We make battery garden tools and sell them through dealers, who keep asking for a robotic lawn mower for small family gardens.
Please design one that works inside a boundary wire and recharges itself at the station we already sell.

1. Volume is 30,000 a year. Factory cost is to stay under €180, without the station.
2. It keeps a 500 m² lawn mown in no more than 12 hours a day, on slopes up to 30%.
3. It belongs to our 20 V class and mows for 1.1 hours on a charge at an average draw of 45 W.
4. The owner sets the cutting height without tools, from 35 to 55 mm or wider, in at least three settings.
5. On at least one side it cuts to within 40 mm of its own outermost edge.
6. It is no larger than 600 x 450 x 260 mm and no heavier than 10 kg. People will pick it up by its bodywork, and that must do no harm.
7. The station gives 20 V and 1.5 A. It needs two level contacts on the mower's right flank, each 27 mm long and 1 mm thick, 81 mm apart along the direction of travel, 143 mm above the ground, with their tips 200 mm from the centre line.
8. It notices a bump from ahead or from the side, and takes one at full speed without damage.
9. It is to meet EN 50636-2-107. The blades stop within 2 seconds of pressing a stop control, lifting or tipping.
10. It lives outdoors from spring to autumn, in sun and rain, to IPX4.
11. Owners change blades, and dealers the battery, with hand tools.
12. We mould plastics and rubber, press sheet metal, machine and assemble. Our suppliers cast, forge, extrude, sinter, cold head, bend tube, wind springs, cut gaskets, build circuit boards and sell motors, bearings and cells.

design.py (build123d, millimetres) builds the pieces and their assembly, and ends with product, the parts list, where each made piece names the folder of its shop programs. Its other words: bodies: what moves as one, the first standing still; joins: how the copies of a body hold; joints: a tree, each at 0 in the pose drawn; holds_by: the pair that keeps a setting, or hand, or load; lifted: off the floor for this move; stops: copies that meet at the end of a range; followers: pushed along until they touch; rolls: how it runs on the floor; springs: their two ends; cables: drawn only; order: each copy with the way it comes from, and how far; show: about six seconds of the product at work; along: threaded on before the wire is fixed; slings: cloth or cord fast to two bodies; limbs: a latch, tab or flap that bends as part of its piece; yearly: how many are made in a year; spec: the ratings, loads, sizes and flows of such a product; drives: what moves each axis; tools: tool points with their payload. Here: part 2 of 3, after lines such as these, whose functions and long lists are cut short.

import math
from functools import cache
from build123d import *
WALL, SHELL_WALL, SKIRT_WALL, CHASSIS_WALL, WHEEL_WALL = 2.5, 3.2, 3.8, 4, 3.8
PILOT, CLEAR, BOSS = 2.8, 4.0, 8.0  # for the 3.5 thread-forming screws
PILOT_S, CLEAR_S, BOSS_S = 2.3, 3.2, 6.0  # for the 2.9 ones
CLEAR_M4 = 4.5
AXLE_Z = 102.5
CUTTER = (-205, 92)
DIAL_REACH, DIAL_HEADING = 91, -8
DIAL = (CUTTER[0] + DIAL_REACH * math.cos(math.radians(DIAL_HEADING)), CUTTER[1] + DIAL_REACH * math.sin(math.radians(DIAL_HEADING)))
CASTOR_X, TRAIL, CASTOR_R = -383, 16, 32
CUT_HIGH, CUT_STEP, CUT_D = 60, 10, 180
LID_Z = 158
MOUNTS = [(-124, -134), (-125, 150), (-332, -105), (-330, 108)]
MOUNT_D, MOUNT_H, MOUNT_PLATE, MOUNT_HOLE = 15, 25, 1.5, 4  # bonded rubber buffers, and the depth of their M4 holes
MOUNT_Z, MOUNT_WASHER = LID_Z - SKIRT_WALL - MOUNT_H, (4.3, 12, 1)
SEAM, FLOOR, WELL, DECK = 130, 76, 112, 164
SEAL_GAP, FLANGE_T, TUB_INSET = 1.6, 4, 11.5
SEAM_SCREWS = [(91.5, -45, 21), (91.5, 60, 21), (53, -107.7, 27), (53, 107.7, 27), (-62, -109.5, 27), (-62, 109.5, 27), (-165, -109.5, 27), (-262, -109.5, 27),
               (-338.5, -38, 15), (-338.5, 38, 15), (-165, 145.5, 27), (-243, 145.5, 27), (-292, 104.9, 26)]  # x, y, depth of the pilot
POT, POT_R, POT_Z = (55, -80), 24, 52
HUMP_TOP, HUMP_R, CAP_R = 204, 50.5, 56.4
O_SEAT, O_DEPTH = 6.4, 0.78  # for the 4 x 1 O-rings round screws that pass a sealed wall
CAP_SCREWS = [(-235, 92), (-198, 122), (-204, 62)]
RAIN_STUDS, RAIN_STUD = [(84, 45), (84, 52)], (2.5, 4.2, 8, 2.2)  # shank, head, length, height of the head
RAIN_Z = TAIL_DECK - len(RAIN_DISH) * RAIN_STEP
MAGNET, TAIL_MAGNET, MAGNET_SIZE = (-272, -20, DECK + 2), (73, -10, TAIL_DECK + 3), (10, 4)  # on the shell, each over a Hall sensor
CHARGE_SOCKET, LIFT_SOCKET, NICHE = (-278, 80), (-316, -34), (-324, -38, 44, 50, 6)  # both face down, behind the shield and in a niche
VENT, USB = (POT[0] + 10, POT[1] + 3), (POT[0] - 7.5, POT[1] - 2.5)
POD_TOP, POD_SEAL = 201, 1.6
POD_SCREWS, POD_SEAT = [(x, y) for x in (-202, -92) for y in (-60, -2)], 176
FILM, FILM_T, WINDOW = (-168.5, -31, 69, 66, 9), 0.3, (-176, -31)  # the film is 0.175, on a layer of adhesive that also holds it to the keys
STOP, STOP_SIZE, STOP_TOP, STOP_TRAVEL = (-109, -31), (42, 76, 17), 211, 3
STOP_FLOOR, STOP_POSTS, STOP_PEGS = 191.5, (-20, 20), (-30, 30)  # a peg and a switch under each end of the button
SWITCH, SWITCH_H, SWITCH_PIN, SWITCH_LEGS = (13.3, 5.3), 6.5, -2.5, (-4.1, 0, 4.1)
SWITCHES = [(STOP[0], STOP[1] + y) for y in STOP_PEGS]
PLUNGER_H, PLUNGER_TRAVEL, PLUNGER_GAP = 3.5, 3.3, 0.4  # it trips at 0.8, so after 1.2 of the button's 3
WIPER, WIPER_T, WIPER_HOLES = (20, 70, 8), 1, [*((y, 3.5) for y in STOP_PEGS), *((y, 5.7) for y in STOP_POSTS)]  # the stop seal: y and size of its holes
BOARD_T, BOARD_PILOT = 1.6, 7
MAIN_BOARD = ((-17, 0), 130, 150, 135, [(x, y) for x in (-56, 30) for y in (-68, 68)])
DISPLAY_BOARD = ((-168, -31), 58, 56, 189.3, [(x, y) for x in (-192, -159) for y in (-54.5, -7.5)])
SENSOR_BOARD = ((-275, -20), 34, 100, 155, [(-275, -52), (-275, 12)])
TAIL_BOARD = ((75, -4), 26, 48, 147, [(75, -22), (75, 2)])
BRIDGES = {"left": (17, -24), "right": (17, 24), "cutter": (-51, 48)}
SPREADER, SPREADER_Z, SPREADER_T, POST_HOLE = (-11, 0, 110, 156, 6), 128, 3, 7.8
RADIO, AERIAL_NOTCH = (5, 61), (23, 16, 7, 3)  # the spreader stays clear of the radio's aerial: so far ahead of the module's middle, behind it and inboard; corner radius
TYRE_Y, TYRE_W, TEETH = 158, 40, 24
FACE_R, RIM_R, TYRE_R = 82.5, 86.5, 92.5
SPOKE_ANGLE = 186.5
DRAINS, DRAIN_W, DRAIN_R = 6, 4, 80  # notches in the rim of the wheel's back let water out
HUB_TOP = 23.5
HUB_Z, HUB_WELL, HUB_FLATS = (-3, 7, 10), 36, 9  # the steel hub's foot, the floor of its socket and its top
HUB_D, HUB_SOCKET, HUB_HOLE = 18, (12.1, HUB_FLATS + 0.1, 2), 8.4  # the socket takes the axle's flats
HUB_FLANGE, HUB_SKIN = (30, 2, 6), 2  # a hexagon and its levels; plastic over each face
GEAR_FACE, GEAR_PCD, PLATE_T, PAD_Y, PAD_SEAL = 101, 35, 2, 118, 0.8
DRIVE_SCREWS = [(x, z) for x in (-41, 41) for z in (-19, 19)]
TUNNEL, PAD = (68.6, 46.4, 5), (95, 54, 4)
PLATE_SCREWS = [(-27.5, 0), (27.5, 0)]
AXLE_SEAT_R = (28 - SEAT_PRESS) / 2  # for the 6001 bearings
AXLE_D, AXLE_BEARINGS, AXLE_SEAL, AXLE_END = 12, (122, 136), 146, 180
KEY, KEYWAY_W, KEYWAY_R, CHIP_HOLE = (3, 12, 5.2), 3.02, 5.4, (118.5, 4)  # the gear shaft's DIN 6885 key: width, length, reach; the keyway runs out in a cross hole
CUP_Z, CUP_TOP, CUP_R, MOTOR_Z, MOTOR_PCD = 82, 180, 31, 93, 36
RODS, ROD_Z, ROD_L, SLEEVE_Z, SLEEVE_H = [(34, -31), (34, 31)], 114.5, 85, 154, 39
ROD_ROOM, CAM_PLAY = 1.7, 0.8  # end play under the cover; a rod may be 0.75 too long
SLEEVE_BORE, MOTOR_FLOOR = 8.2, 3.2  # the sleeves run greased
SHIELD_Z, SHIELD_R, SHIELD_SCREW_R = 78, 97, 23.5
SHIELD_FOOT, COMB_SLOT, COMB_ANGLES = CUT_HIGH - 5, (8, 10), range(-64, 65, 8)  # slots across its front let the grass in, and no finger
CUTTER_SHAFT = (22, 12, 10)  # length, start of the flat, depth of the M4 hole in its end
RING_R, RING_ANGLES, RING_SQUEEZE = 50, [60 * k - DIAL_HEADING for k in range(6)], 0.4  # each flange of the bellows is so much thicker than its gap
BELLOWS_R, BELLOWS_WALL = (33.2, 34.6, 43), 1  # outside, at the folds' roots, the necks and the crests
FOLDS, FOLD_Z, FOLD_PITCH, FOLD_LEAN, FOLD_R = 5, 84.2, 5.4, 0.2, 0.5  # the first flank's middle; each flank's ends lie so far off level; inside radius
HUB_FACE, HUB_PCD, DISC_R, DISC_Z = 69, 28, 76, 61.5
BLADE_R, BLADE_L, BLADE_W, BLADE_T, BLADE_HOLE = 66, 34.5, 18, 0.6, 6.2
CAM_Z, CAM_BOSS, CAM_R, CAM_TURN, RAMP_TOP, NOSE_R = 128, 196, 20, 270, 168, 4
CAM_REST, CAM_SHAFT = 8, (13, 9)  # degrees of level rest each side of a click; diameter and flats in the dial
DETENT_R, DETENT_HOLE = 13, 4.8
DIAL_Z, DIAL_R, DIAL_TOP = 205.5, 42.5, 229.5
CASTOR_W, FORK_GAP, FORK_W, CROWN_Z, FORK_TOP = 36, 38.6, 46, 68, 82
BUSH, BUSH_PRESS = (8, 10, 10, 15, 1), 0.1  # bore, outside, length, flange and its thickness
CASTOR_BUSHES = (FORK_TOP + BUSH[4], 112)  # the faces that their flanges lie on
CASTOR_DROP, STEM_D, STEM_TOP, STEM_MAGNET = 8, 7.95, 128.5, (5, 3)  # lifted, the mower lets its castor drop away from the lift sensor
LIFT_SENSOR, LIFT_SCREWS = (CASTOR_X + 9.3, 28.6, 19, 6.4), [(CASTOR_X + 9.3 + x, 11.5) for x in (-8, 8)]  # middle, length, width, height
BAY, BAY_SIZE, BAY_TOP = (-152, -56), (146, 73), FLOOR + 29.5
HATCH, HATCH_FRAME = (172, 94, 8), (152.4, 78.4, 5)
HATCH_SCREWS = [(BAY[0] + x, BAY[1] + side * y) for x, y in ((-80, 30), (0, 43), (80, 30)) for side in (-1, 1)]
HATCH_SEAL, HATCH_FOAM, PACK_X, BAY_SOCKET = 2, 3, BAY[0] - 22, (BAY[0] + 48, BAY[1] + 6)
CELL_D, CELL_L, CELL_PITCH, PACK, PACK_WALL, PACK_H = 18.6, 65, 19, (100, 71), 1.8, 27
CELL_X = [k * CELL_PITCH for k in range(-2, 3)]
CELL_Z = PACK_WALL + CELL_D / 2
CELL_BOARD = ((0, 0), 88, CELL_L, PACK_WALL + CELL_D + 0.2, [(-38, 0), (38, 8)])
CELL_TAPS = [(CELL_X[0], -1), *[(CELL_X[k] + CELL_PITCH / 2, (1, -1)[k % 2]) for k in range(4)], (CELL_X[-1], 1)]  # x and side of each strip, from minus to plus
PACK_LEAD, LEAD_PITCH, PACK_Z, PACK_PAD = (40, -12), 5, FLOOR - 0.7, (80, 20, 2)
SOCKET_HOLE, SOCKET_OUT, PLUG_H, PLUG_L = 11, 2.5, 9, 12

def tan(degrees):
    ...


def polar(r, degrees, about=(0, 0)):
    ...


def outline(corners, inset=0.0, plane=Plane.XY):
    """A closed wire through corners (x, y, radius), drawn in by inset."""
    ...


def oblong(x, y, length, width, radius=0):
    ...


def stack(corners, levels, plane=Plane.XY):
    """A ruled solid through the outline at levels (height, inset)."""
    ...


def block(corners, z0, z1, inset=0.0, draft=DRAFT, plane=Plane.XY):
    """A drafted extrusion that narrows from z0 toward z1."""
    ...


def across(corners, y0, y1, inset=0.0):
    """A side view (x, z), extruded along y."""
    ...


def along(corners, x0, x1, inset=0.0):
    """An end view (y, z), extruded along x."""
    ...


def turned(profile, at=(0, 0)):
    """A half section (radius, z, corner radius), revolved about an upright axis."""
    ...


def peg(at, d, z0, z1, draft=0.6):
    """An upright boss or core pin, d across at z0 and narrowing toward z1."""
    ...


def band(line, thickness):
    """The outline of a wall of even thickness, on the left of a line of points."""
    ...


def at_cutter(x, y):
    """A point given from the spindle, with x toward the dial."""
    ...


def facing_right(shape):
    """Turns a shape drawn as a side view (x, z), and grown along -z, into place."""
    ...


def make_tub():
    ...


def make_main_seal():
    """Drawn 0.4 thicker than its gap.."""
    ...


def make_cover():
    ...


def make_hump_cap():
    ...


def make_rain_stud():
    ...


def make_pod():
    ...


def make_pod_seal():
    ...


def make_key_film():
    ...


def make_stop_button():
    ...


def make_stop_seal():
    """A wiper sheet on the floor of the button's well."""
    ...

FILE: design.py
def coil(outer, wire, length):
    with BuildPart() as spring:
        with BuildSketch():
            Circle(outer / 2)
            Circle(outer / 2 - wire, mode=Mode.SUBTRACT)
        extrude(amount=length)
    return spring.part


STOP_SPRING = (9.6, 0.7, STOP_TOP - 2.2 - STOP_FLOOR - WIPER_T)  # outside, wire, fitted length
CARRIER_SPRING = (17, 1, HUMP_TOP - CHASSIS_WALL - CUP_TOP)  # presses the cutter down against its bellows
BALL_Z = CAM_Z - math.sqrt(3**2 - (DETENT_HOLE / 2) ** 2)
DETENT_SPRING = (5.6, 0.6, BALL_Z - math.sqrt(3**2 - 2.1**2) - WELL - CHASSIS_WALL)


@cache
def make_stop_spring():
    return coil(*STOP_SPRING)


@cache
def make_detent_spring():
    return coil(*DETENT_SPRING)


@cache
def make_carrier_spring():
    return coil(*CARRIER_SPRING)


def bare_board(board):
    middle, length, width, _, screws = board
    with BuildPart() as plate:
        with BuildSketch():
            Rectangle(length, width)
            with Locations(*[(x - middle[0], y - middle[1]) for x, y in screws]):
                Circle(CLEAR_S / 2, mode=Mode.SUBTRACT)
        extrude(amount=BOARD_T)
    return plate.part


def spreader_outline():
    """An oblong, notched under the radio's aerial."""
    (x, y), (ahead, behind, inboard, r), corners = RADIO, AERIAL_NOTCH, oblong(*SPREADER)
    edge = corners[2][1]
    return [*corners[:3], (x + behind, edge, r), (x + behind, y - inboard, r), (x - ahead, y - inboard, r), (x - ahead, edge, r), corners[3]]


@cache
def make_heat_spreader():
    """Takes the heat of the motor bridges through three gap pads.."""
    with BuildPart() as spreader:
        with BuildSketch():
            add(Face(outline(spreader_outline())))
            with Locations(*MAIN_BOARD[4]):
                Circle(POST_HOLE / 2, mode=Mode.SUBTRACT)
        extrude(amount=SPREADER_T)
    return spreader.part


def make_main_board():
    return bare_board(MAIN_BOARD)


def make_display_board():
    return bare_board(DISPLAY_BOARD)


def make_sensor_board():
    return bare_board(SENSOR_BOARD)


def make_tail_board():
    return bare_board(TAIL_BOARD)


def make_cell_board():
    return bare_board(CELL_BOARD)


# ---------------------------------------------------------------- battery
STRIP_T, STRIP_W, TONGUE = 0.3, 8, CELL_D / 2 + 3


@cache
def make_hatch():
    top = FLOOR - HATCH_SEAL
    frame, foot = oblong(*BAY, *HATCH_FRAME), top - WALL - 5
    ribs = [oblong(BAY[0], BAY[1] + y, HATCH_FRAME[0] - 2, 1.6) for y in (-13, 13)] + [oblong(BAY[0] + x, BAY[1], 1.6, HATCH_FRAME[1] - 2) for x in (-38, 0, 38)]
    with BuildPart() as hatch:
        add(block(oblong(*BAY, *HATCH), top, top - WALL, draft=3))
        add(block(frame, top - 1, foot, draft=1) - block(frame, top, foot - 1, 2.1, -1))  # a deep frame under the gasket
        add([block(rib, top - 1, foot + 1, draft=1) for rib in ribs])
        add([block(oblong(PACK_X, BAY[1] + y, 90, 1.8), top, PACK_Z, draft=1) for y in (-22, 22)])
        add(block(oblong(PACK_X + PACK[0] / 2 + 1.5, BAY[1], 2, 30), top, FLOOR + 8))  # keeps the pack to its end of the bay
        add([peg(p, 6.4, top, FLOOR, 0) for p in HATCH_SCREWS])  # they limit the gasket's squeeze
        add([peg(p, CLEAR, FLOOR + 1, top - 3, 0) for p in HATCH_SCREWS], mode=Mode.SUBTRACT)
    return hatch.part


HATCH_EDGE = [(76.7, 44.5, 6), (7, 44.5, 1), (3.5, 39.7, 1), (-3.5, 39.7, 1), (-7, 44.5, 1), (-76.7, 44.5, 6)]  # notched round the middle screw
HATCH_GASKET = (HATCH_EDGE + [(-x, -y, r) for x, y, r in HATCH_EDGE], oblong(0, 0, BAY_SIZE[0] + 0.4, BAY_SIZE[1] + 0.4, 4))
DRIVE_GASKET = (PAD, (69, 46.8, 5), DRIVE_SCREWS, 6.5, PAD_SEAL)


@cache
def make_hatch_gasket():
    """Closed-cell foam, squeezed by a third."""
    with BuildPart() as gasket:
        extrude(Face(outline(HATCH_GASKET[0]), [outline(HATCH_GASKET[1])]), HATCH_FOAM, dir=(0, 0, 1))
    return gasket.part


@cache
def make_drive_gasket():
    """Drawn a quarter thicker than its gap."""
    size, window, holes, hole, gap = DRIVE_GASKET
    with BuildPart() as gasket:
        with BuildSketch(Plane.XY.offset(-gap / 8)):
            RectangleRounded(*size)
            RectangleRounded(*window, mode=Mode.SUBTRACT)
            with Locations(*holes):
                Circle(hole / 2, mode=Mode.SUBTRACT)
        extrude(amount=gap * 1.25)
    return gasket.part


@cache
def make_pack_tray():
    form = oblong(0, 0, *PACK, 3)
    with BuildPart() as tray:
        add(block(form, PACK_H, 0, -0.3, 0.6))
        add(block(form, PACK_H + 1, PACK_WALL, PACK_WALL - 0.3, 0.6), mode=Mode.SUBTRACT)
        add([block(oblong(x, side * (CELL_L / 2 + STRIP_T + 1.05), 1.4, 2), 1, CELL_Z + 2, draft=0.6) for x in CELL_X for side in (-1, 1)])
        add(block(oblong(PACK[0] / 2, PACK_LEAD[1], 9, LEAD_PITCH + 3), PACK_H - 5.5, PACK_H + 1, draft=-3), mode=Mode.SUBTRACT)  # the leads' way out
        for y in (-20, 20):
            add(block(oblong(0, y, PACK[0] - 2, 1.4), 1, CELL_Z - 2, draft=0.6).cut(*(facing_right(peg((x, CELL_Z + 0.3), CELL_D + 0.5, -40, 40, 0)) for x in CELL_X)))
    return tray.part


@cache
def make_pack_lid():
    form = oblong(0, 0, *PACK, 3)
    with BuildPart() as lid:
        add(block(form, PACK_H, PACK_H + PACK_WALL, -0.3, 1))
        add(block(form, PACK_H, PACK_H - 2, PACK_WALL - 0.2, 1) - block(form, PACK_H + 1, PACK_H - 3, PACK_WALL + 1.2, -1))
        add([block(oblong(0, y, 84, 1.4), PACK_H, CELL_BOARD[3] + BOARD_T, draft=0.6) for y in (-24, 24)])
        add([turned([(0, CELL_BOARD[3] + 0.2), (1.2, CELL_BOARD[3] + 0.2), (1.5, CELL_BOARD[3] + 0.6), (1.55, PACK_H), (0, PACK_H)], p) for p in CELL_BOARD[4]])
        add(block(oblong(PACK[0] / 2, PACK_LEAD[1], 9, LEAD_PITCH + 4), PACK_H - 3, PACK_H, draft=0), mode=Mode.SUBTRACT)
    return lid.part


@cache
def make_pack_pad():
    """Foam on the pack's lid, squeezed 30% by the hatch."""
    with BuildPart() as pad:
        with BuildSketch():
            RectangleRounded(*PACK_PAD[:2], 4)
        extrude(amount=PACK_PAD[2])
    return pad.part


def strip_outline(length):
    """A strip across the cells' ends, with a tongue that rises to the board."""
    half = [(length / 2, -STRIP_W / 2, 1), (length / 2, STRIP_W / 2, 0.8), (2, STRIP_W / 2, 0.8), (2, TONGUE, 0.8)]
    return half + [(-x, y, r) for x, y, r in half[::-1]]


CELL_LINK, CELL_TAB = strip_outline(CELL_PITCH + STRIP_W), strip_outline(STRIP_W)


def strip(corners):
    with BuildPart() as link:
        extrude(Face(outline(corners)), STRIP_T)
    return link.part


def make_cell_link():
    return strip(CELL_LINK)


def make_cell_tab():
    return strip(CELL_TAB)


# ---------------------------------------------------------------- drive wheels: z points outward from the tyre's middle
def spoke_pockets(grow):
    slot = [(26.5, -9.3, 3.5), (73.5, -5.8, 4), (73.5, 5.8, 4), (26.5, 9.3, 3.5)]
    fan = [(29.5, 0, 3.5), (66, -31.5, 3.5), (79.5, 0, 60), (66, 31.5, 3.5)]
    return [block(form, 15 - grow, 28, 0.9 - grow * 0.75, -8).rotate(Axis.Z, 72 * k + turn) for form, turn in ((slot, 0), (fan, 36)) for k in range(5)]


def flats(d, width, z0, z1, draft=0):
    return peg((0, 0), d, z0, z1, draft) & block(oblong(0, 0, 2 * d, width), z0, z1, draft=draft)


def wheel_form():
    side = TYRE_W / 2
    return turned([(0, -side), (RIM_R, -side), (RIM_R - 0.4, side - 3), (FACE_R, side - 3), (FACE_R - 0.1, side + 0.3), (22, HUB_TOP), (0, HUB_TOP)])


def hub_form():
    (foot, _, top), (across_flats, low, high) = HUB_Z, HUB_FLANGE
    with BuildPart() as form:
        add(peg((0, 0), HUB_D, foot, top, 0))
        with BuildSketch(Plane.XY.offset(low)):
            RegularPolygon(across_flats / 2, 6, major_radius=False)
        extrude(amount=high - low)
    return form.part


@cache
def make_wheel_hub():
    """Cold-formed steel."""
    foot, floor, top = HUB_Z
    with BuildPart() as hub:
        add(hub_form())
        add([block(oblong(0, 0, *HUB_SOCKET), foot, floor, draft=0), peg((0, 0), HUB_HOLE, floor, top, 0)], mode=Mode.SUBTRACT)
    return hub.part


@cache
def make_wheel():
    side, well, back, floor = TYRE_W / 2, HUB_WELL / 2, HUB_FLANGE[1] - HUB_SKIN, HUB_FLANGE[2] + HUB_SKIN
    room = [(0, -side - 1), (RIM_R - 2, -side - 1), (RIM_R - 2, -side), (RIM_R - 2.06, WHEEL_WALL - side), (RIM_R - 3.4, WHEEL_WALL - side), (RIM_R - 3.8, side - 6), (FACE_R - 3.2, side - 6), (FACE_R - 3.4, side - 2.9),
            (well + 3.1, HUB_TOP - WHEEL_WALL), (well + 2.7, back, 4), (0, back)]
    with BuildPart() as wheel:
        add(wheel_form())
        add(turned(room).cut(*spoke_pockets(WHEEL_WALL)), mode=Mode.SUBTRACT)
        add(spoke_pockets(0), mode=Mode.SUBTRACT)
        add(turned([(0, floor), (well - 0.2, floor), (well, HUB_TOP - 5.5), (well, HUB_TOP - 0.5), (well + 0.5, HUB_TOP), (0, HUB_TOP)]), mode=Mode.SUBTRACT)
        add(hub_form(), mode=Mode.SUBTRACT)
    return wheel.part


@cache
def make_tyre():
    side = TYRE_W / 2
    tooth = lambda z, tip, half: outline([(TYRE_R - 2, -half - 1.8), (tip, -1.6, 1.2), (tip, 1.6, 1.2), (TYRE_R - 2, half + 1.8)], 0, Plane.XY.offset(z))
    outer = Solid.make_loft([tooth(0, AXLE_Z, 3), tooth(side, AXLE_Z - 0.6, 2.6)], ruled=True)
    inner = outer.rotate(Axis.X, 180).rotate(Axis.Z, 180 / TEETH)
    with BuildPart() as tyre:
        add(turned([(RIM_R, -side), (TYRE_R, -side), (TYRE_R + 1.5, 0), (TYRE_R, side), (FACE_R - 0.09, side), (FACE_R, side - 3), (RIM_R - 0.4, side - 3)]))
        add([row.rotate(Axis.Z, 360 * k / TEETH) for row in (outer, inner) for k in range(TEETH)])
    return tyre.part


@cache
def make_wheel_back():
    z = -TYRE_W / 2
    with BuildPart() as back:
        add(turned([(20.5, z), (RIM_R - 2, z), (RIM_R - 2.06, z + WHEEL_WALL), (23.4, z + WHEEL_WALL), (23.2, z + 9), (20.7, z + 9)]))
        notch = block(oblong(RIM_R, 0, 2 * (RIM_R - DRAIN_R), DRAIN_W, 1), z, z + WHEEL_WALL, draft=-1)
        add([notch.rotate(Axis.Z, 360 * (k + 0.5) / DRAINS) for k in range(DRAINS)], mode=Mode.SUBTRACT)
    return back.part


@cache
def make_hub_cap():
    """A soft plug; its ring is 0.5 larger than the wheel's well."""
    r, z = HUB_WELL / 2, HUB_TOP
    with BuildPart() as cap:
        add(turned([(0, z + 3.5), (18.5, z + 3.1, 1), (21.5, z + 0.5), (21.5, z), (r, z), (r - 0.05, z - 2), (r + 0.25, z - 2.8), (r + 0.22, z - 3.8), (r - 0.5, z - 5), (r - 2.1, z - 5), (r - 2.3, z - 0.3), (0, z - 0.1)]))
    return cap.part

# ---------------------------------------------------------------- wheel drives: z points outward from the mower's middle
@cache
def make_drive_housing():
    foot, face, (first, second) = GEAR_FACE + PLATE_T, PAD_Y + PAD_SEAL, AXLE_BEARINGS
    with BuildPart() as housing:
        add(block(oblong(0, 0, *PAD), face, face + 6, draft=2))
        add(block(oblong(0, 0, *PAD), face + 3.2, face + 7, 2.2, -2), mode=Mode.SUBTRACT)
        add(turned([(0, foot), (22.6, foot), (22.8, face), (22.6, face + 4), (17.9, face + 9), (17.6, AXLE_SEAL + 7), (0, AXLE_SEAL + 7)]))
        add([block(oblong(0, 0, 93, 2.4), face + 1, face + 14, draft=1) & across([(-47, face), (47, face), (47, face + 5), (16, face + 13), (-16, face + 13), (-47, face + 5)], -3, 3)])
        add([peg(p, 6.4, face, PAD_Y, 0) for p in DRIVE_SCREWS])  # they limit the gasket's squeeze
        add([peg(p, 7.4, face, foot) for p in PLATE_SCREWS] + [block(oblong(0, 0, 52, 2.4), face, foot, draft=0.6)])
        add(turned([(0, foot), (20.6, foot), (20.4, first - 2), (16, first + 0.6), (14.4, first + 0.6), (AXLE_SEAT_R, first + 1), (AXLE_SEAT_R, first + 8), (12.6, first + 8), (12.7, second), (AXLE_SEAT_R, second), (AXLE_SEAT_R, second + 7), (14.3, second + 8), (14.4, AXLE_SEAL), (14.84, AXLE_SEAL), (15, AXLE_SEAL + 6.5), (15.4, AXLE_SEAL + 7), (0, AXLE_SEAL + 7)]), mode=Mode.SUBTRACT)
        add([peg(p, PILOT, foot, face + 1) for p in PLATE_SCREWS] + [peg(p, CLEAR, face - 1, face + 4, 0) for p in DRIVE_SCREWS], mode=Mode.SUBTRACT)
    return housing.part


MOTOR_PLATE, GEAR_BOSS = (67, 45, 8), 25.1  # takes the 25 centring boss of a 42 gearbox


@cache
def make_motor_plate():
    with BuildPart() as plate:
        with BuildSketch():
            RectangleRounded(*MOTOR_PLATE)
            Circle(GEAR_BOSS / 2, mode=Mode.SUBTRACT)
            with PolarLocations(GEAR_PCD / 2, 4, 45):
                Circle(CLEAR_S / 2, mode=Mode.SUBTRACT)
            with Locations(*PLATE_SCREWS):
                Circle(CLEAR / 2, mode=Mode.SUBTRACT)
        extrude(amount=PLATE_T)
    return plate.part


AXLE_COLLAR, AXLE_BORE = (GEAR_FACE + 4, 19), 18  # start and diameter; depth of the bore for the 8 shaft
AXLE_GROOVE = (AXLE_BEARINGS[1] + 8.2, 11.5, 1.1)  # DIN 471 groove: start, diameter, width
AXLE_FLATS, AXLE_SEAT = TYRE_Y + HUB_Z[0] - 0.5, TYRE_Y + HUB_Z[1]  # the flats begin clear of the hub; the nut clamps the hub's floor to the shoulder behind the M8 thread


@cache
def make_axle():
    (start, collar), r, first = AXLE_COLLAR, AXLE_D / 2, AXLE_BEARINGS[0]
    (groove, root, width), seat = AXLE_GROOVE, AXLE_SEAT
    with BuildPart() as axle:
        add(turned([(4.4, start), (collar / 2 - 0.5, start), (collar / 2, start + 0.5), (collar / 2, first - 1), (8, first - 1), (8, first), (r, first), (r, groove), (root / 2, groove),
                    (root / 2, groove + width), (r, groove + width), (r, seat - 0.5), (r - 0.5, seat), (3.1, seat), (3.1, seat + 2), (4, seat + 2), (4, AXLE_END - 1), (3, AXLE_END), (0, AXLE_END),
                    (0, start + AXLE_BORE + 2.3), (4, start + AXLE_BORE), (4, start + 0.4)]))
        with Locations((0, HUB_FLATS / 2 + 2, AXLE_FLATS), (0, -HUB_FLATS / 2 - 2, AXLE_FLATS)):
            Box(20, 4, 20, align=(Align.CENTER, Align.CENTER, Align.MIN), mode=Mode.SUBTRACT)
        add(block(oblong(KEYWAY_R / 2, 0, KEYWAY_R, KEYWAY_W), start, CHIP_HOLE[0], draft=0), mode=Mode.SUBTRACT)
        with Locations(Location((6, 0, CHIP_HOLE[0]), (0, 90, 0))):
            Cylinder(CHIP_HOLE[1] / 2, 12, mode=Mode.SUBTRACT)
    return axle.part


# ---------------------------------------------------------------- castor
@cache
def fork_blank():
    """About the swivel axis, with the wheel trailing along +x; as the two mould halves form it."""
    top = CROWN_Z + 4
    leg = [(-12, top, 2), (-12, CROWN_Z - 6, 6), (TRAIL - 5, CASTOR_R - 9, 8), (TRAIL + 10, CASTOR_R - 7, 8), (14, top, 2)]
    with BuildPart() as fork:
        add(stack(leg, [(-FORK_W / 2, 0.5), (0, 0), (FORK_W / 2, 0.5)], Plane.XZ))
        add(turned([(0, top - 1), (7.5, top - 1), (7.3, FORK_TOP - 0.5), (6.8, FORK_TOP), (0, FORK_TOP)]))
        with Locations(Location((TRAIL, 0, CASTOR_R), (90, 0, 0))):
            Cylinder(3.05, FORK_W, mode=Mode.SUBTRACT)
    return fork.part


def fork_cores():
    """What the slide forms from below: the gap between the legs, and the stem's hole."""
    half = FORK_GAP / 2
    return [along([(-half - 0.5, -10), (half + 0.5, -10), (half - 0.3, CROWN_Z, 3), (-half + 0.3, CROWN_Z, 3)], -12.5, 30), peg((0, 0), STEM_D - 0.08, CROWN_Z - 1, FORK_TOP, 0)]


@cache
def make_castor_fork():
    with BuildPart() as fork:
        add(fork_blank())
        add(fork_cores(), mode=Mode.SUBTRACT)
    return fork.part


@cache
def make_castor_wheel():
    """One half; two are welded rim to rim."""
    r, w = CASTOR_R, CASTOR_W / 2
    with BuildPart() as wheel:
        add(turned([(r, 0), (r - 0.3, 9, 24), (r - 5.4, w, 4), (8, w), (7, w + 1), (3.1, w + 1), (3.3, 0), (5.8, 0), (6, w - 3, 1), (r - 7.2, w - 3, 1.5), (r - 3.5, 8.3, 21), (r - 3, 0)]))
        rib = across([(5, w - 2), (r - 7, w - 2), (r - 2, 8), (r - 2, 0), (r - 3.15, 0), (r - 3.5, -2.5), (r - 7, -2.5), (r - 10, 8), (5, 8)], -2, 2) & block(oblong(r / 2, 0, r, 2), w, -3, draft=0.6)
        add([rib.rotate(Axis.Z, 30 + 120 * k) for k in range(3)])  # their tips centre the other half
    return wheel.part


HEAD_H = 0.3  # of a pin's diameter


def clip_pin(d, head, groove, at, width, length):
    """A headed pin from z = 0, with a circlip's groove."""
    r = d / 2
    with BuildPart() as pin:
        add(turned([(0, -HEAD_H * d), (head / 2, -HEAD_H * d, 0.6), (head / 2, 0), (r, 0), (r, at), (groove / 2, at), (groove / 2, at + width), (r, at + width), (r, length - 0.6), (r - 0.6, length), (0, length)]))
    return pin.part


STEM_CLIP = CASTOR_BUSHES[1] + BUSH[4] + CASTOR_DROP
STEM = (STEM_D, 13, 7.6, STEM_CLIP - 0.05 - CROWN_Z, 0.9, STEM_TOP - CROWN_Z)
STEM_POCKET = (STEM_MAGNET[0] + 0.1, STEM_MAGNET[1], 1.5)  # drilled for the magnet: diameter, depth, point
CASTOR_PIN = (6, 10, 5, FORK_W + 0.2, 0.8, 49)


@cache
def make_castor_stem():
    (d, deep, point), top = STEM_POCKET, STEM[-1]
    with BuildPart() as stem:
        add(clip_pin(*STEM))
        add(turned([(0, top - deep - point), (d / 2, top - deep), (d / 2, top), (0, top)]), mode=Mode.SUBTRACT)
    return stem.part


def make_castor_pin():
    return clip_pin(*CASTOR_PIN)


# ---------------------------------------------------------------- cutter: about the spindle, with x toward the dial
@cache
def make_carrier():
    floor, top = CUP_Z + WALL, SLEEVE_Z + SLEEVE_H
    cup = lambda i: turned([(0, CUP_Z + i), (CUP_R - i, CUP_Z + i), (CUP_R + 1 - i, CUP_TOP + i), (0, CUP_TOP + i)])
    nose = RAMP_TOP + NOSE_R
    stands = [peg(polar(MOTOR_PCD / 2, 45 + 90 * k), 13, CUP_Z, MOTOR_Z) for k in range(4)] + [peg(polar(SHIELD_SCREW_R, 90 * k), BOSS_S, CUP_Z, MOTOR_Z - 1) for k in range(4)]
    room = cup(WALL).cut(*stands, peg((0, 0), 27.4, CUP_Z, MOTOR_Z))
    with BuildPart() as carrier:
        add(cup(0))
        add(block([(18, -24), (RODS[0][0], RODS[0][1]), (DIAL_REACH - 26, -5), (DIAL_REACH - 26, 5), (RODS[1][0], RODS[1][1]), (18, 24)], CUP_TOP - 3, CUP_TOP, draft=0))
        for p in RODS:
            add(turned([(0, SLEEVE_Z), (6.8, SLEEVE_Z), (7.1, CUP_TOP - 3), (9.4, CUP_TOP - 3), (9.4, CUP_TOP), (7.1, CUP_TOP), (6.9, top), (0, top)], p))
            add(block(oblong(35, 0, 12, 3), CUP_TOP - 1, SLEEVE_Z, draft=0.6).rotate(Axis.Z, math.degrees(math.atan2(p[1], p[0]))))
        add(block(oblong(48, 0, 36, 3), CUP_TOP - 1, SLEEVE_Z, draft=0.6) & across([(28, CUP_TOP), (28, SLEEVE_Z), (DIAL_REACH - 25, nose), (DIAL_REACH - 25, CUP_TOP)], -3, 3))
        add(follower(nose))
        add(room, mode=Mode.SUBTRACT)
        add([turned([(0, SLEEVE_Z), (4.5, SLEEVE_Z), (SLEEVE_BORE / 2, SLEEVE_Z + 0.6), (SLEEVE_BORE / 2, top), (0, top)], p) for p in RODS], mode=Mode.SUBTRACT)
        add(turned([(0, CUP_Z), (5, CUP_Z), (5, floor), (11, floor), (11, MOTOR_Z), (0, MOTOR_Z)]), mode=Mode.SUBTRACT)
        add([turned([(0, CUP_Z), (4.3, CUP_Z), (4.2, MOTOR_Z - MOTOR_FLOOR), (2.2, MOTOR_Z - MOTOR_FLOOR), (2.2, MOTOR_Z - O_DEPTH), (O_SEAT / 2, MOTOR_Z - O_DEPTH),
                     (O_SEAT / 2, MOTOR_Z), (0, MOTOR_Z)], polar(MOTOR_PCD / 2, 45 + 90 * k)) for k in range(4)], mode=Mode.SUBTRACT)
        add([peg(polar(SHIELD_SCREW_R, 90 * k), PILOT_S, CUP_Z, CUP_Z + 8) for k in range(4)], mode=Mode.SUBTRACT)
    return carrier.part


def follower(nose):
    """The round nose that rides on the height cam: a trough, open at the top."""
    trough = lambda i: [(-NOSE_R + i, CUP_TOP + i), (-NOSE_R + 0.1 + i, nose - NOSE_R + i, NOSE_R - 0.2 - i), (NOSE_R - 0.1 - i, nose - NOSE_R + i, NOSE_R - 0.2 - i), (NOSE_R - i, CUP_TOP + i)]
    ends = block(oblong(DIAL_REACH - 20.5, 0, 13.4, 20), CUP_TOP, nose - NOSE_R - 1, draft=1)
    return (along(trough(0), DIAL_REACH - 28, DIAL_REACH - 13) & ends) - along(trough(2.4), DIAL_REACH - 24.5, DIAL_REACH - 13)


@cache
def make_bellows():
    """60 Shore A. Its round folds open with little force, so the cutter follows the cam down to the lowest cut."""
    (root, neck, crest), z0, z1, over = BELLOWS_R, SHIELD_Z + WALL, WELL - 1.5, RING_SQUEEZE / 2
    skin, rise = [], BELLOWS_WALL / 2 + FOLD_LEAN
    for k in range(FOLDS):
        low, high = FOLD_Z + k * FOLD_PITCH, FOLD_Z + (k + 0.5) * FOLD_PITCH
        skin += [(root if k else neck, low - rise), (crest, low - rise + 2 * FOLD_LEAN), (crest, high + rise - 2 * FOLD_LEAN), (root if k < FOLDS - 1 else neck, high + rise)]
    outside = [0, *(FOLD_R + BELLOWS_WALL * (r == crest) for r, _ in skin), 0]
    inside = [radius and 2 * FOLD_R + BELLOWS_WALL - radius for radius in outside]
    wall = band([(neck, z0), *skin, (neck, WELL)], BELLOWS_WALL)
    with BuildPart() as bellows:
        add(turned([(*p, radius) for p, radius in zip(wall, outside + inside)]))
        add(turned([(27.5, z0 - over), (neck, z0 - over), (neck, CUP_Z + over), (27.5, CUP_Z + over)]))
        add(turned([(33.5, z1 - over), (46.4, z1 - over), (46.4, WELL + over), (33.5, WELL + over)]))
    return bellows.part


@cache
def make_clamp_ring():
    with BuildPart() as ring:
        add(turned([(44.2, WELL - 1.5), (44.3, WELL - 3.5), (54, WELL - 3.5), (54.1, WELL), (46.8, WELL), (46.8, WELL - 1.5)]))
        add([peg(polar(RING_R, a), CLEAR_S, WELL + 1, WELL - 4, 0) for a in RING_ANGLES], mode=Mode.SUBTRACT)
    return ring.part


@cache
def make_shield():
    with BuildPart() as shield:
        add(turned([(19.6, SHIELD_Z), (SHIELD_R - 12, SHIELD_Z), (SHIELD_R - 3.2, SHIELD_Z - 6), (SHIELD_R - 2.6, SHIELD_FOOT), (SHIELD_R, SHIELD_FOOT),
                    (SHIELD_R - 0.6, SHIELD_Z - 4.6), (SHIELD_R - 11.2, SHIELD_Z + WALL), (27, SHIELD_Z + WALL), (27, CUP_Z), (19.6, CUP_Z)]))
        add([peg(polar(SHIELD_SCREW_R, 90 * k), CLEAR_S, CUP_Z + 1, SHIELD_Z - 1, 0) for k in range(4)], mode=Mode.SUBTRACT)
        slot = block(oblong(-SHIELD_R, 0, 12, COMB_SLOT[0]), SHIELD_FOOT, SHIELD_FOOT + COMB_SLOT[1], draft=3)
        add([slot.rotate(Axis.Z, a - DIAL_HEADING) for a in COMB_ANGLES], mode=Mode.SUBTRACT)
    return shield.part


HUB_SET_Z, HUB_HOLES = HUB_FACE + 8, [polar(HUB_PCD / 2, 60 + 120 * k) for k in range(3)]
HUB_FOOT, HUB_BACK, HUB_END = HUB_FACE - 2, HUB_FACE + 5, CUP_Z - 1
HUB_FLOOR = MOTOR_Z - CUTTER_SHAFT[0]  # a screw draws it against the shaft's end
HUB_SPIGOT = [(6.6, HUB_FOOT), (7, HUB_FOOT + 0.4), (7, HUB_FACE), (18.7, HUB_FACE), (19, HUB_FACE + 0.3), (19, HUB_BACK)]
HUB_BOSS = [(9.5, HUB_END), (10, HUB_END - 0.5), (10, HUB_BACK)]


@cache
def make_disc_hub():
    with BuildPart() as hub:
        add(turned([(CLEAR_M4 / 2, HUB_FOOT), *HUB_SPIGOT, *HUB_BOSS[::-1], (4.4, HUB_END), (4, HUB_END - 0.4), (4, HUB_FLOOR), (CLEAR_M4 / 2, HUB_FLOOR)]))
        with Locations((0, 0, HUB_FACE)):
            with PolarLocations(HUB_PCD / 2, 3, 60):
                Cylinder(2, 12, mode=Mode.SUBTRACT)  # M4
        with Locations(Location((6, 0, HUB_SET_Z), (0, 90, 0))):
            Cylinder(2, 12, mode=Mode.SUBTRACT)  # M4
    return hub.part


@cache
def make_disc():
    pivots = [polar(BLADE_R, 120 * k) for k in range(3)]
    with BuildPart() as disc:
        add(turned([(7.1, HUB_FACE - WALL), (21, HUB_FACE - WALL, 6), (38, DISC_Z, 12), (DISC_R, DISC_Z), (DISC_R - 0.2, DISC_Z + 6), (DISC_R - 2.4, DISC_Z + 6), (DISC_R - 2.6, DISC_Z + WALL, 1),
                    (38.4, DISC_Z + WALL, 10), (21.4, HUB_FACE, 8), (7.1, HUB_FACE)]))
        add([peg(p, 11, DISC_Z + 1, DISC_Z + 9.5) for p in pivots])
        add([turned([(0, DISC_Z), (2.5, DISC_Z), (2.5, DISC_Z + 7.5), (0, DISC_Z + 7.5)], p) for p in pivots], mode=Mode.SUBTRACT)
        add([peg(p, CLEAR_M4, HUB_FACE + 1, HUB_FACE - 4, 0) for p in HUB_HOLES], mode=Mode.SUBTRACT)
    return disc.part


BLADE_TIP = math.sqrt((CUT_D / 2) ** 2 - (BLADE_W / 2) ** 2) - BLADE_R
BLADE_BEVEL = 20
BLADE_SCREW = (6, 3.1, 1.2, 6, 10, 2.4, 3, 2.2)  # length, neck, undercut, shoulder, head, its height, key, socket's depth


@cache
def make_blade():
    """About its pivot; both long edges are ground."""
    w, land = BLADE_W / 2, BLADE_T / tan(BLADE_BEVEL)
    with BuildPart() as blade:
        add(along([(-w, 0), (w, 0), (w - land, BLADE_T), (land - w, BLADE_T)], BLADE_TIP - BLADE_L, BLADE_TIP))
        Cylinder(BLADE_HOLE / 2, 4, mode=Mode.SUBTRACT)
    return blade.part


@cache
def make_blade_screw():
    """An M4 shoulder screw; its shoulder seats on z = 0."""
    (length, neck, undercut, collar, head, high, key, deep), shoulder = BLADE_SCREW, DISC_Z - CUT_HIGH
    with BuildPart() as screw:
        add(turned([(0, -length), (1.6, -length), (2, 0.5 - length), (2, -undercut), (neck / 2, -undercut), (neck / 2, 0), (collar / 2, 0), (collar / 2, shoulder),
                    (head / 2, shoulder), (head / 2, shoulder + high, 1), (0, shoulder + high)]))
        with BuildSketch(Plane.XY.offset(shoulder + high)):
            RegularPolygon(key / 2, 6, major_radius=False)
        extrude(amount=-deep, mode=Mode.SUBTRACT)
    return screw.part


# ---------------------------------------------------------------- height dial: about its own axis, with the spindle toward -x
@cache
def make_height_cam():
    """A drum whose rim climbs 10 for each quarter turn, and lies level at each click so that the cutter can't turn it back.."""
    spare, climb = 14, CAM_TURN / 3 - 2 * CAM_REST
    clicks = [(180 - k * CAM_TURN / 3, RAMP_TOP - k * CUT_STEP) for k in range(4)]
    drum = turned([(CAM_R - 3.4, CAM_Z + 1), (CAM_R + 0.4, CAM_Z + 1), (CAM_R - 0.1, RAMP_TOP + 8), (CAM_R - 2.9, RAMP_TOP + 8)])
    with BuildPart() as cam:
        add(drum)
        for turn, z in clicks:
            add(block([(0, 0), polar(30, turn - spare), polar(30, turn + (spare if z == RAMP_TOP else CAM_REST))], z, z + 60, draft=0), mode=Mode.SUBTRACT)
        for turn, z in clicks[1:]:
            rails = [Edge.make_helix(CUT_STEP * 360 / climb, CUT_STEP + 0.5, r, center=(0, 0, z)).rotate(Axis.Z, turn + CAM_REST) for r in (CAM_R - 5, CAM_R + 2)]
            add(Solid.extrude(Face.make_surface_from_curves(*rails), (0, 0, 60)), mode=Mode.SUBTRACT)
        add([block(oblong(CAM_R, way * 1.5, 12, 3), z, RAMP_TOP + 9, draft=-0.6).rotate(Axis.Z, turn - way * spare) for way, (turn, z) in ((1, clicks[-1]), (-1, clicks[0]))], mode=Mode.SUBTRACT)  # end stops
        add(turned([(6.5, CAM_Z), (CAM_R + 0.8, CAM_Z), (CAM_R + 0.7, CAM_Z + WALL), (9.3, CAM_Z + WALL), (8.7, CAM_BOSS - CAM_PLAY), (7.05, CAM_BOSS - CAM_PLAY), (6.95, DIAL_Z - 1), (0, DIAL_Z - 1), (0, DIAL_Z - 3.5), (4.4, DIAL_Z - 3.5), (4.5, 192.5), (5.8, 192.5)]))
        add(flats(*CAM_SHAFT, DIAL_Z - 1, DIAL_Z + 9.8, 0.6))
        add(peg((0, 0), PILOT, DIAL_Z + 10, DIAL_Z - 1), mode=Mode.SUBTRACT)
        with PolarLocations(DETENT_R, 4):
            Cylinder(DETENT_HOLE / 2, 2 * CAM_Z + 8, mode=Mode.SUBTRACT)
    return cam.part


@cache
def make_dial():
    z, top, r = DIAL_Z, DIAL_TOP, DIAL_R
    grip = lambda i: turned([(0, z - i), (r - 0.8 - i, z - i), (r - 1.6 - i, top - 9 - i * 0.8), (27 - i * 0.4, top - 1 - i), (0, top - 1 - i)])
    forms = []
    for i in (0, 2.2):
        form = turned([(0, z - i), (r - i, z - i), (r - 0.4 - i, z + 8 - i, 1), (30.5 - i * 0.8, z + 12 - i, 2), (27.6 - i, top - i), (0, top - i)])
        form += [grip(i) & block(oblong(25, 0, 40, 15), z - 5, top, i, 5).rotate(Axis.Z, 90 * k + 30) for k in range(4)]
        forms.append(form)
    room = forms[1].cut(peg((0, 0), 44.6, top, top - 4.4), turned([(0, z - 1), (8.8, z - 1), (9.1, top), (0, top)]), *(block(oblong(34, 0, 16, 16), top, z + 9, draft=1).rotate(Axis.Z, 90 * k + 30) for k in range(4)))
    with BuildPart() as dial:
        add(forms[0])
        add([grip(0) & block(oblong(30, 0, 30, 4.6), z + 6, top, draft=3).rotate(Axis.Z, 90 * k + 75) for k in range(4)])
        add(room, mode=Mode.SUBTRACT)
        add(peg((0, 0), 17.6, z + 1, z - 1))  # keeps the O-ring in its bore
        add([block(oblong(38, 0, 16, 5), z + 11.5, top, draft=-4).rotate(Axis.Z, 90 * k + 30) for k in range(4)], mode=Mode.SUBTRACT)
        add(flats(*(size + 0.15 for size in CAM_SHAFT), z - 1, z + 10, 0.6), mode=Mode.SUBTRACT)
        add(turned([(0, z + 9), (CLEAR / 2, z + 9), (CLEAR / 2, z + 12.7), (4.5, z + 12.7), (4.6, top - 2.2), (20, top - 2.2), (20, top), (0, top)]), mode=Mode.SUBTRACT)
    return dial.part


@cache
def make_dial_cap():
    """A soft plug; its ring is 0.5 larger than the dial's recess."""
    with BuildPart() as cap:
        add(turned([(0, DIAL_TOP + 1.5), (19.9, DIAL_TOP + 1.2), (20, DIAL_TOP - 0.4), (20.25, DIAL_TOP - 0.8), (20.25, DIAL_TOP - 1.7), (19.7, DIAL_TOP - 2.2), (18, DIAL_TOP - 2.2), (17.8, DIAL_TOP - 0.8), (0, DIAL_TOP - 0.5)]))
    return cap.part


@cache
def make_scale_ring():
    with BuildPart() as ring:
        add(turned([(20.1, DIAL_TOP), (27, DIAL_TOP), (26.4, DIAL_TOP + 1.2), (20.1, DIAL_TOP + 1.5)]))
        add([block(oblong(23.4, 0, 4, 1.2), DIAL_TOP + 0.95, DIAL_TOP + 2, draft=0).rotate(Axis.Z, 90 * k) for k in range(4)], mode=Mode.SUBTRACT)  # one tick for each height
    return ring.part


# ---------------------------------------------------------------- bought parts
def revolved(profile):
    with BuildPart() as part:
        add(turned(profile))
    return part.part


def pan_screw(d, length, head, high, point=0.0):
    """Pan head with a cross recess; a thread-forming screw has a point."""
    tip = [(0, -length), (0.1 * d, -length), (d / 2, point - length)] if point else [(0, -length), (0.38 * d, -length), (d / 2, 0.12 * d - length)]
    with BuildPart() as screw:
        add(turned(tip + [(d / 2, 0), (head / 2, 0), (head / 2, high, high * 0.5), (0, high)]))
        with Locations((0, 0, high)):
            Box(d, 0.22 * d, high, mode=Mode.SUBTRACT)
            Box(0.22 * d, d, high, mode=Mode.SUBTRACT)
    return screw.part


def ring(bore, outside, height):
    return revolved([(bore / 2, 0), (outside / 2, 0), (outside / 2, height), (bore / 2, height)])


def motor_shaft(inside, length):
    return turned([(0, -inside), (3.99, -inside), (3.99, length - 0.4), (3.6, length), (0, length)])  # 8 g6


def make_gear_shaft():
    """With the key that it is sold with."""
    (width, length, reach), start = KEY, AXLE_COLLAR[0] + 0.5 - GEAR_FACE
    with BuildPart() as shaft:
        add(motor_shaft(7, 20))
        add(block(oblong(reach / 2, 0, reach, width), start, start + length, draft=0))
    return shaft.part


def make_cutter_shaft():
    length, flat, deep = CUTTER_SHAFT
    with BuildPart() as shaft:
        add(motor_shaft(20, length))
        with Locations((7, 0, flat)):
            Box(8, 8, length, align=(Align.CENTER, Align.CENTER, Align.MIN), mode=Mode.SUBTRACT)
        add(peg((0, 0), 4, length, length - deep, 0), mode=Mode.SUBTRACT)
    return shaft.part


def flanged_case(profile, pcd, thread):
    with BuildPart() as case:
        add(turned(profile))
        with PolarLocations(pcd / 2, 4, 45):
            Cylinder(thread / 2, 14, mode=Mode.SUBTRACT)
    return case.part


def make_gearbox():
    return flanged_case([(4.1, 2.5), (12.5, 2.5), (12.5, 0), (20.6, 0), (21, -0.4), (21, -45), (0, -45), (0, -7), (4.1, -7)], GEAR_PCD, 3)


def make_drive_motor():
    with BuildPart() as motor:
        add(turned([(0, -45), (20.8, -45), (20.8, -88, 1), (19, -88), (19, -95, 1), (0, -95)]))  # the Hall sensors lie under the end cap
        with Locations((0, 0, -97)):
            Box(18, 6, 4)  # eight-way plug
    return motor.part


CUTTER_MOTOR_L = 66


def make_cutter_motor():
    with BuildPart() as motor:
        add(flanged_case([(4.1, 1.4), (10.9, 1.4), (10.9, 0), (27, 0), (27, -10), (26.5, -10), (26.5, -CUTTER_MOTOR_L, 2), (0, -CUTTER_MOTOR_L), (0, -20), (4.1, -20)], MOTOR_PCD, 4))
        with Locations((14, 0, -CUTTER_MOTOR_L - 2)):
            Box(6, 18, 4)  # eight-way plug
    return motor.part


def shaft_seal(bore, outside):
    r, h = bore / 2, (outside - bore) / 2
    case = [(0.93, 0), (1, 0.1), (1, 0.9), (0.93, 1), (0.76, 1), (0.72, 0.95), (0.72, 0.28)]
    lip = [(0.3, 0.28), (0.25, 0.42), (0.3, 0.56), (0.36, 0.8), (0.3, 0.95), (0.23, 0.95), (0, 0.72), (0.205, 0.28), (0.22, 0)]
    return revolved([(r + a * h, b * 7) for a, b in case] + [(r + a * 7, b * 7) for a, b in lip])


def circlip(groove, thick, width, lug, gap):
    r = groove / 2
    with BuildPart() as clip:
        with BuildSketch():
            with Locations((0, 0.2 * width)):
                Circle(r + 0.8 * width)
            with Locations((0, -0.6 * r)):
                Rectangle(gap + 2 * lug, r + lug, align=(Align.CENTER, Align.MAX))
            Circle(r + lug, mode=Mode.INTERSECT)
            Circle(r, mode=Mode.SUBTRACT)
            Rectangle(gap, r + 2 * lug, align=(Align.CENTER, Align.MAX), mode=Mode.SUBTRACT)
        extrude(amount=thick)
    return clip.part


def make_e_clip():
    with BuildPart() as clip:
        with BuildSketch():
            Circle(5.5)
            Circle(2.5, mode=Mode.SUBTRACT)
            Rectangle(8, 4.1, align=(Align.MIN, Align.CENTER), mode=Mode.SUBTRACT)
        extrude(amount=0.7)
    return clip.part


def make_wheel_nut():
    with BuildPart() as nut:
        with BuildSketch():
            RegularPolygon(6.5, 6, major_radius=False)
        extrude(amount=6.8)
        add(turned([(0, 6.8), (6.1, 6.8), (6.1, 9.2, 0.9), (0, 9.2)]))
        Cylinder(4, 20, mode=Mode.SUBTRACT)
    return nut.part


def set_screw(length):
    with BuildPart() as screw:
        add(turned([(0, -length), (1.55, -length), (2, 0.48 - length), (2, 0), (0, 0)]))
        with BuildSketch():
            RegularPolygon(1, 6, major_radius=False)
        extrude(amount=-2, mode=Mode.SUBTRACT)
    return screw.part


def o_ring(bore, cord):
    with BuildPart() as seal:
        Torus((bore + cord) / 2, cord / 2)
    return seal.part


def make_gap_pad():
    with BuildPart() as pad:
        Box(20, 20, 5)
    return pad.part


def make_ball():
    with BuildPart() as ball:
        Sphere(3)
    return ball.part


def make_switch_case():
    """Stands on z = 0, with its plunger on the z axis."""
    with BuildPart() as case:
        add(block(oblong(SWITCH_PIN, 0, *SWITCH), 0, SWITCH_H, draft=0))
        add(peg((0, 0), 1.9, SWITCH_H, SWITCH_H - PLUNGER_TRAVEL - 1.3, 0), mode=Mode.SUBTRACT)
        add([block(oblong(SWITCH_PIN + x, 0, 0.5, 1.8), 0, -4.5, draft=0) for x in SWITCH_LEGS])
    return case.part


def make_lift_sensor():
    """Its chip lies over the castor's stem, and its lead leaves toward the tail."""
    x, length, width, high = LIFT_SENSOR
    with BuildPart() as sensor:
        add(block(oblong(x, 0, length, high), SEAM, SEAM + high, draft=0))
        add(block(oblong(x, width / 2, length, width - high, 1), SEAM, SEAM + high / 2, draft=0))
        add([peg(p, CLEAR_S, SEAM, SEAM + high, 0) for p in LIFT_SCREWS], mode=Mode.SUBTRACT)
    return sensor.part


def make_bush():
    """Its flange lies on z = 0."""
    bore, outside, length, flange, thick = BUSH
    return revolved([(bore / 2, thick), (flange / 2, thick), (flange / 2, 0), (outside / 2, 0), (outside / 2, thick - length + 0.8), (outside / 2 - 0.3, thick - length), (bore / 2, thick - length)])


def magnet(d, high):
    return revolved([(0, 0), (d / 2, 0), (d / 2, high), (0, high)])


def make_mount_plate():
    """A buffer's end plate, with its closed M4 bush."""
    r = MOUNT_D / 2 - 0.3
    return revolved([(2, 0), (r, 0), (r, MOUNT_PLATE), (3.1, MOUNT_PLATE), (3.1, MOUNT_HOLE + 1), (0, MOUNT_HOLE + 1), (0, MOUNT_HOLE), (2, MOUNT_HOLE)])


def make_shell_mount():
    """A buffer's rubber, between its plates."""
    end = [(0, MOUNT_HOLE + 1.02), (3.12, MOUNT_HOLE + 1.02), (3.12, MOUNT_PLATE), (MOUNT_D / 2, MOUNT_PLATE)]
    return revolved(end + [(r, MOUNT_H - z) for r, z in end[::-1]])


def plug_in(hole, wall, flange, out, inside, mouth=0):
    """A soft, barbed fitting that snaps into a wall, whose outer face is z = 0."""
    face = [(0, 6 - out), (mouth / 2, 6 - out), (mouth / 2, -out)] if mouth else [(0, -out)]
    return revolved([*face, (flange / 2, -out, 0.8), (flange / 2, 0), (hole / 2, 0), (hole / 2, wall), (hole / 2 + 0.6, wall), (hole / 2 - 0.8, wall + inside), (0, wall + inside)])


def make_plug():
    """As it sits in its socket, with the lead toward -y."""
    with BuildPart() as plug:
        add(turned([(0, 5.5 - SOCKET_OUT), (3.2, 5.5 - SOCKET_OUT), (3.5, 5 - SOCKET_OUT), (3.5, -SOCKET_OUT), (6.5, -SOCKET_OUT), (6.5, -SOCKET_OUT - PLUG_H, 1.5), (0, -SOCKET_OUT - PLUG_H)]))
        with Locations(Location((0, -PLUG_L / 2, -SOCKET_OUT - PLUG_H / 2), (90, 0, 0))):
            Cylinder(3.5, PLUG_L)
    return plug.part


# ---------------------------------------------------------------- places
def down(x, y, z):
    """A screw whose head bears on top of z."""
    return Pos(x, y, z)


def up(x, y, z):
    """A screw whose head bears under z."""
    return Pos(x, y, z) * Rot(180, 0, 0)


HERE = Location()
SIDES = (-1, 1)
AXLES = [Pos(0, 0, AXLE_Z) * Rot(-90 * side, 0, 0) for side in SIDES]
SPOKES = [axle * Rot(0, 0, SPOKE_ANGLE) for axle in AXLES]
WHEELS = [spoke * Pos(0, 0, TYRE_Y) for spoke in SPOKES]
SPINDLE = Pos(*CUTTER) * Rot(0, 0, DIAL_HEADING)
KNOB = Pos(*DIAL) * Rot(0, 0, DIAL_HEADING)
SWIVEL = Pos(CASTOR_X, 0)
ROLL = Pos(CASTOR_X + TRAIL, 0, CASTOR_R) * Rot(-90, 0, 0)
PIVOTS = [SPINDLE * Rot(0, 0, 120 * k) * Pos(BLADE_R, 0) for k in range(3)]
BATTERY = Pos(PACK_X, BAY[1], PACK_Z)
SOCKETS = [Pos(*BAY_SOCKET, BAY_TOP) * Rot(0, 0, 180), Pos(*CHARGE_SOCKET, WELL) * Rot(0, 0, 180), Pos(*LIFT_SOCKET, WELL) * Rot(0, 0, -90)]
MOUNT_ENDS = [*(up(*p, MOUNT_Z - SKIRT_WALL) for p in MOUNTS), *(down(*p, LID_Z) for p in MOUNTS)]  # under the tub's ears, then on the skirt
DETENT = at_cutter(DIAL_REACH - DETENT_R, 0)
STOP_AT = [(STOP[0], STOP[1] + y) for y in STOP_POSTS]
STRIPS = [BATTERY * Pos(x, side * CELL_L / 2, CELL_Z) * Rot(0, 0, 90 + 90 * side) * Rot(90, 0, 0) for x, side in CELL_TAPS]

if __name__ == "__main__":
    long_screw, case_screw = pan_screw(3.5, 16, 6.6, 2.9, 2.8), pan_screw(3.5, 13, 6.6, 2.9, 2.8)
    small_screw, short_screw = pan_screw(2.9, 10, 5.5, 2.4, 2.3), pan_screw(2.9, 8, 5.5, 2.4, 2.3)
    m3_screw, m4_screw, grub_screw = pan_screw(3, 6, 5.6, 2.4), pan_screw(4, 8, 8, 3.1), set_screw(6)
    gearbox, drive_motor, drive_shaft = make_gearbox(), make_drive_motor(), make_gear_shaft()
    axle_inner, axle_outer, bush, shell_magnet = ring(12, 17.1, 8), ring(17.5, 28, 8), make_bush(), magnet(*MAGNET_SIZE)
    mount, mount_plate, mount_washer = make_shell_mount(), make_mount_plate(), ring(*MOUNT_WASHER)
    switch, plunger = make_switch_case(), revolved([(0, -1.2), (0.9, -1.2), (0.9, PLUNGER_H, 0.4), (0, PLUNGER_H)])
    axle_seal, axle_clip, wheel_nut, wheel_washer = shaft_seal(12, 30), circlip(11.5, 1, 1.8, 3.3, 3.3), make_wheel_nut(), ring(8.4, 16, 1.6)
    stop_washer, insert, drive_gasket, cell_link, cell_tab = ring(4.3, 9, 0.8), revolved([(2, 0), (2.5, 0), (2.5, -6), (2, -6)]), make_drive_gasket(), make_cell_link(), make_cell_tab()
    screw_seal, socket, plug = o_ring(4, 1), plug_in(SOCKET_HOLE, CHASSIS_WALL, 14, SOCKET_OUT, 3, 7), make_plug()
    rod = revolved([(0, 0), (3.2, 0), (4, 0.8), (4, ROD_L - 0.8), (3.2, ROD_L), (0, ROD_L)])
    cell = revolved([(0, 0), (8.8, 0), (CELL_D / 2, 0.5), (CELL_D / 2, 63.3), (8.8, 63.8), (3.3, 63.8), (3.3, CELL_L), (0, CELL_L)])
    assembly = Compound(children=[
        HERE * make_tub(),  # Tub-1
        HERE * make_main_seal(),  # Main seal-1
        HERE * make_cover(),  # Cover-1

        *[up(x, y, SEAM - FLANGE_T) * long_screw for x, y, _ in SEAM_SCREWS],  # Seam screw
        HERE * make_hump_cap(),  # Hump cap-1
        *[up(*p, HUMP_TOP - CHASSIS_WALL) * small_screw for p in CAP_SCREWS],  # Cap screw
        *[Pos(*p, RAIN_Z) * make_rain_stud() for p in RAIN_STUDS],  # Rain stud
        *[Pos(*p, HUMP_TOP - O_DEPTH / 2) * screw_seal for p in CAP_SCREWS],  # Cap screw seal
        *[place * socket for place in SOCKETS],  # Power socket
        *[place * plug for place in SOCKETS],  # Power plug
        Pos(*VENT, POT_Z) * plug_in(12, CHASSIS_WALL, 15, 2.5, 4),  # Vent-1
        Pos(*USB, POT_Z) * plug_in(16, CHASSIS_WALL, 19, 2.5, 16),  # Service socket-1
        Pos(0, 0, SPREADER_Z) * make_heat_spreader(),  # Heat spreader-1
        *[Pos(*p, (SPREADER_Z + SPREADER_T + MAIN_BOARD[3]) / 2) * make_gap_pad() for p in BRIDGES.values()],  # Gap pad
        Pos(*MAIN_BOARD[0], MAIN_BOARD[3]) * make_main_board(),  # Main board-1
        *[down(*p, MAIN_BOARD[3] + BOARD_T) * small_screw for p in MAIN_BOARD[4]],  # Board screw
        up(*SENSOR_BOARD[0], SENSOR_BOARD[3]) * make_sensor_board(),  # Sensor board-1
        Pos(*TAIL_BOARD[0], TAIL_BOARD[3]) * Rot(0, 180, 0) * make_tail_board(),  # Tail board-1
        *[up(*p, board[3] - BOARD_T) * short_screw for board in (SENSOR_BOARD, TAIL_BOARD) for p in board[4]],  # Sensor screw
        HERE * make_pod(),  # Pod-1
        HERE * make_pod_seal(),  # Pod seal-1
        *[up(*p, POD_SEAT - 3) * case_screw for p in POD_SCREWS],  # Pod screw
        Pos(*FILM[:2], POD_TOP - FILM_T) * make_key_film(),  # Key film-1
        Pos(*DISPLAY_BOARD[0], DISPLAY_BOARD[3]) * make_display_board(),  # Display board-1
        *[up(*p, DISPLAY_BOARD[3]) * short_screw for p in DISPLAY_BOARD[4]],  # Display screw
        Pos(*STOP) * make_stop_button(),  # Stop button-1
        Pos(*STOP, STOP_FLOOR) * make_stop_seal(),  # Stop seal-1
        *[Pos(*p, STOP_FLOOR + WIPER_T) * make_stop_spring() for p in STOP_AT],  # Stop spring
        *[up(*p, STOP_FLOOR - WALL) * stop_washer for p in STOP_AT],  # Stop washer
        *[up(*p, STOP_FLOOR - WALL - 0.8) * small_screw for p in STOP_AT],  # Stop screw
        *[Pos(*p, DECK) * switch for p in SWITCHES],  # Stop switch
        *[Pos(*p, DECK + SWITCH_H) * plunger for p in SWITCHES],  # Switch plunger
        BATTERY * make_pack_tray(),  # Pack tray-1
        BATTERY * make_pack_lid(),  # Pack lid-1
        BATTERY * Pos(0, 0, PACK_H + PACK_WALL) * make_pack_pad(),  # Pack pad-1
        *[BATTERY * Pos(x, 0, CELL_Z) * Rot(90 * (-1) ** (k + 1), 0, 0) * Pos(0, 0, -CELL_L / 2) * cell for k, x in enumerate(CELL_X)],  # Cell
        *[place * cell_link for place in STRIPS[1:-1]],  # Cell link
        *[place * cell_tab for place in (STRIPS[0], STRIPS[-1])],  # Cell tab
        BATTERY * Pos(0, 0, CELL_BOARD[3]) * make_cell_board(),  # Cell board-1
        Pos(*BAY, FLOOR - HATCH_SEAL) * make_hatch_gasket(),  # Hatch gasket-1
        HERE * make_hatch(),  # Hatch-1
        *[up(*p, FLOOR - HATCH_SEAL - WALL) * case_screw for p in HATCH_SCREWS],  # Hatch screw
        *[a * Pos(0, 0, GEAR_FACE) * gearbox for a in AXLES],  # Gearbox
        *[a * Pos(0, 0, GEAR_FACE) * drive_motor for a in AXLES],  # Drive motor
        *[s * Pos(0, 0, GEAR_FACE) * drive_shaft for s in SPOKES],  # Gear shaft
        *[a * Pos(0, 0, GEAR_FACE) * make_motor_plate() for a in AXLES],  # Motor plate
        *[a * down(*polar(GEAR_PCD / 2, 45 + 90 * k), GEAR_FACE + PLATE_T) * m3_screw for a in AXLES for k in range(4)],  # Gearbox screw
        *[a * make_drive_housing() for a in AXLES],  # Drive housing
        *[a * up(*p, GEAR_FACE) * case_screw for a in AXLES for p in PLATE_SCREWS],  # Plate screw
        *[a * Pos(0, 0, PAD_Y) * drive_gasket for a in AXLES],  # Drive gasket
        *[a * down(*p, PAD_Y + PAD_SEAL + 3.2) * case_screw for a in AXLES for p in DRIVE_SCREWS],  # Drive screw
        *[s * make_axle() for s in SPOKES],  # Axle
        *[a * Pos(0, 0, y) * axle_inner for a in AXLES for y in AXLE_BEARINGS],  # Axle bearing inner
        *[a * Pos(0, 0, y) * axle_outer for a in AXLES for y in AXLE_BEARINGS],  # Axle bearing outer
        *[s * Pos(0, 0, AXLE_GROOVE[0] + 0.05) * axle_clip for s in SPOKES],  # Axle circlip
        *[a * up(0, 0, AXLE_SEAL + 7) * axle_seal for a in AXLES],  # Axle seal
        *[w * make_wheel_hub() for w in WHEELS],  # Wheel hub
        *[w * make_wheel() for w in WHEELS],  # Wheel
        *[w * make_tyre() for w in WHEELS],  # Tyre
        *[w * make_wheel_back() for w in WHEELS],  # Wheel back
        *[w * Pos(0, 0, HUB_Z[2]) * wheel_washer for w in WHEELS],  # Wheel washer
        *[w * Pos(0, 0, HUB_Z[2] + 1.6) * wheel_nut for w in WHEELS],  # Wheel nut
        *[w * make_hub_cap() for w in WHEELS],  # Hub cap
        SWIVEL * make_castor_fork(),  # Castor fork-1
        SWIVEL * Pos(0, 0, CROWN_Z) * make_castor_stem(),  # Castor stem-1
        *[SWIVEL * way(0, 0, z) * bush for way, z in zip((up, down), CASTOR_BUSHES)],  # Stem bush
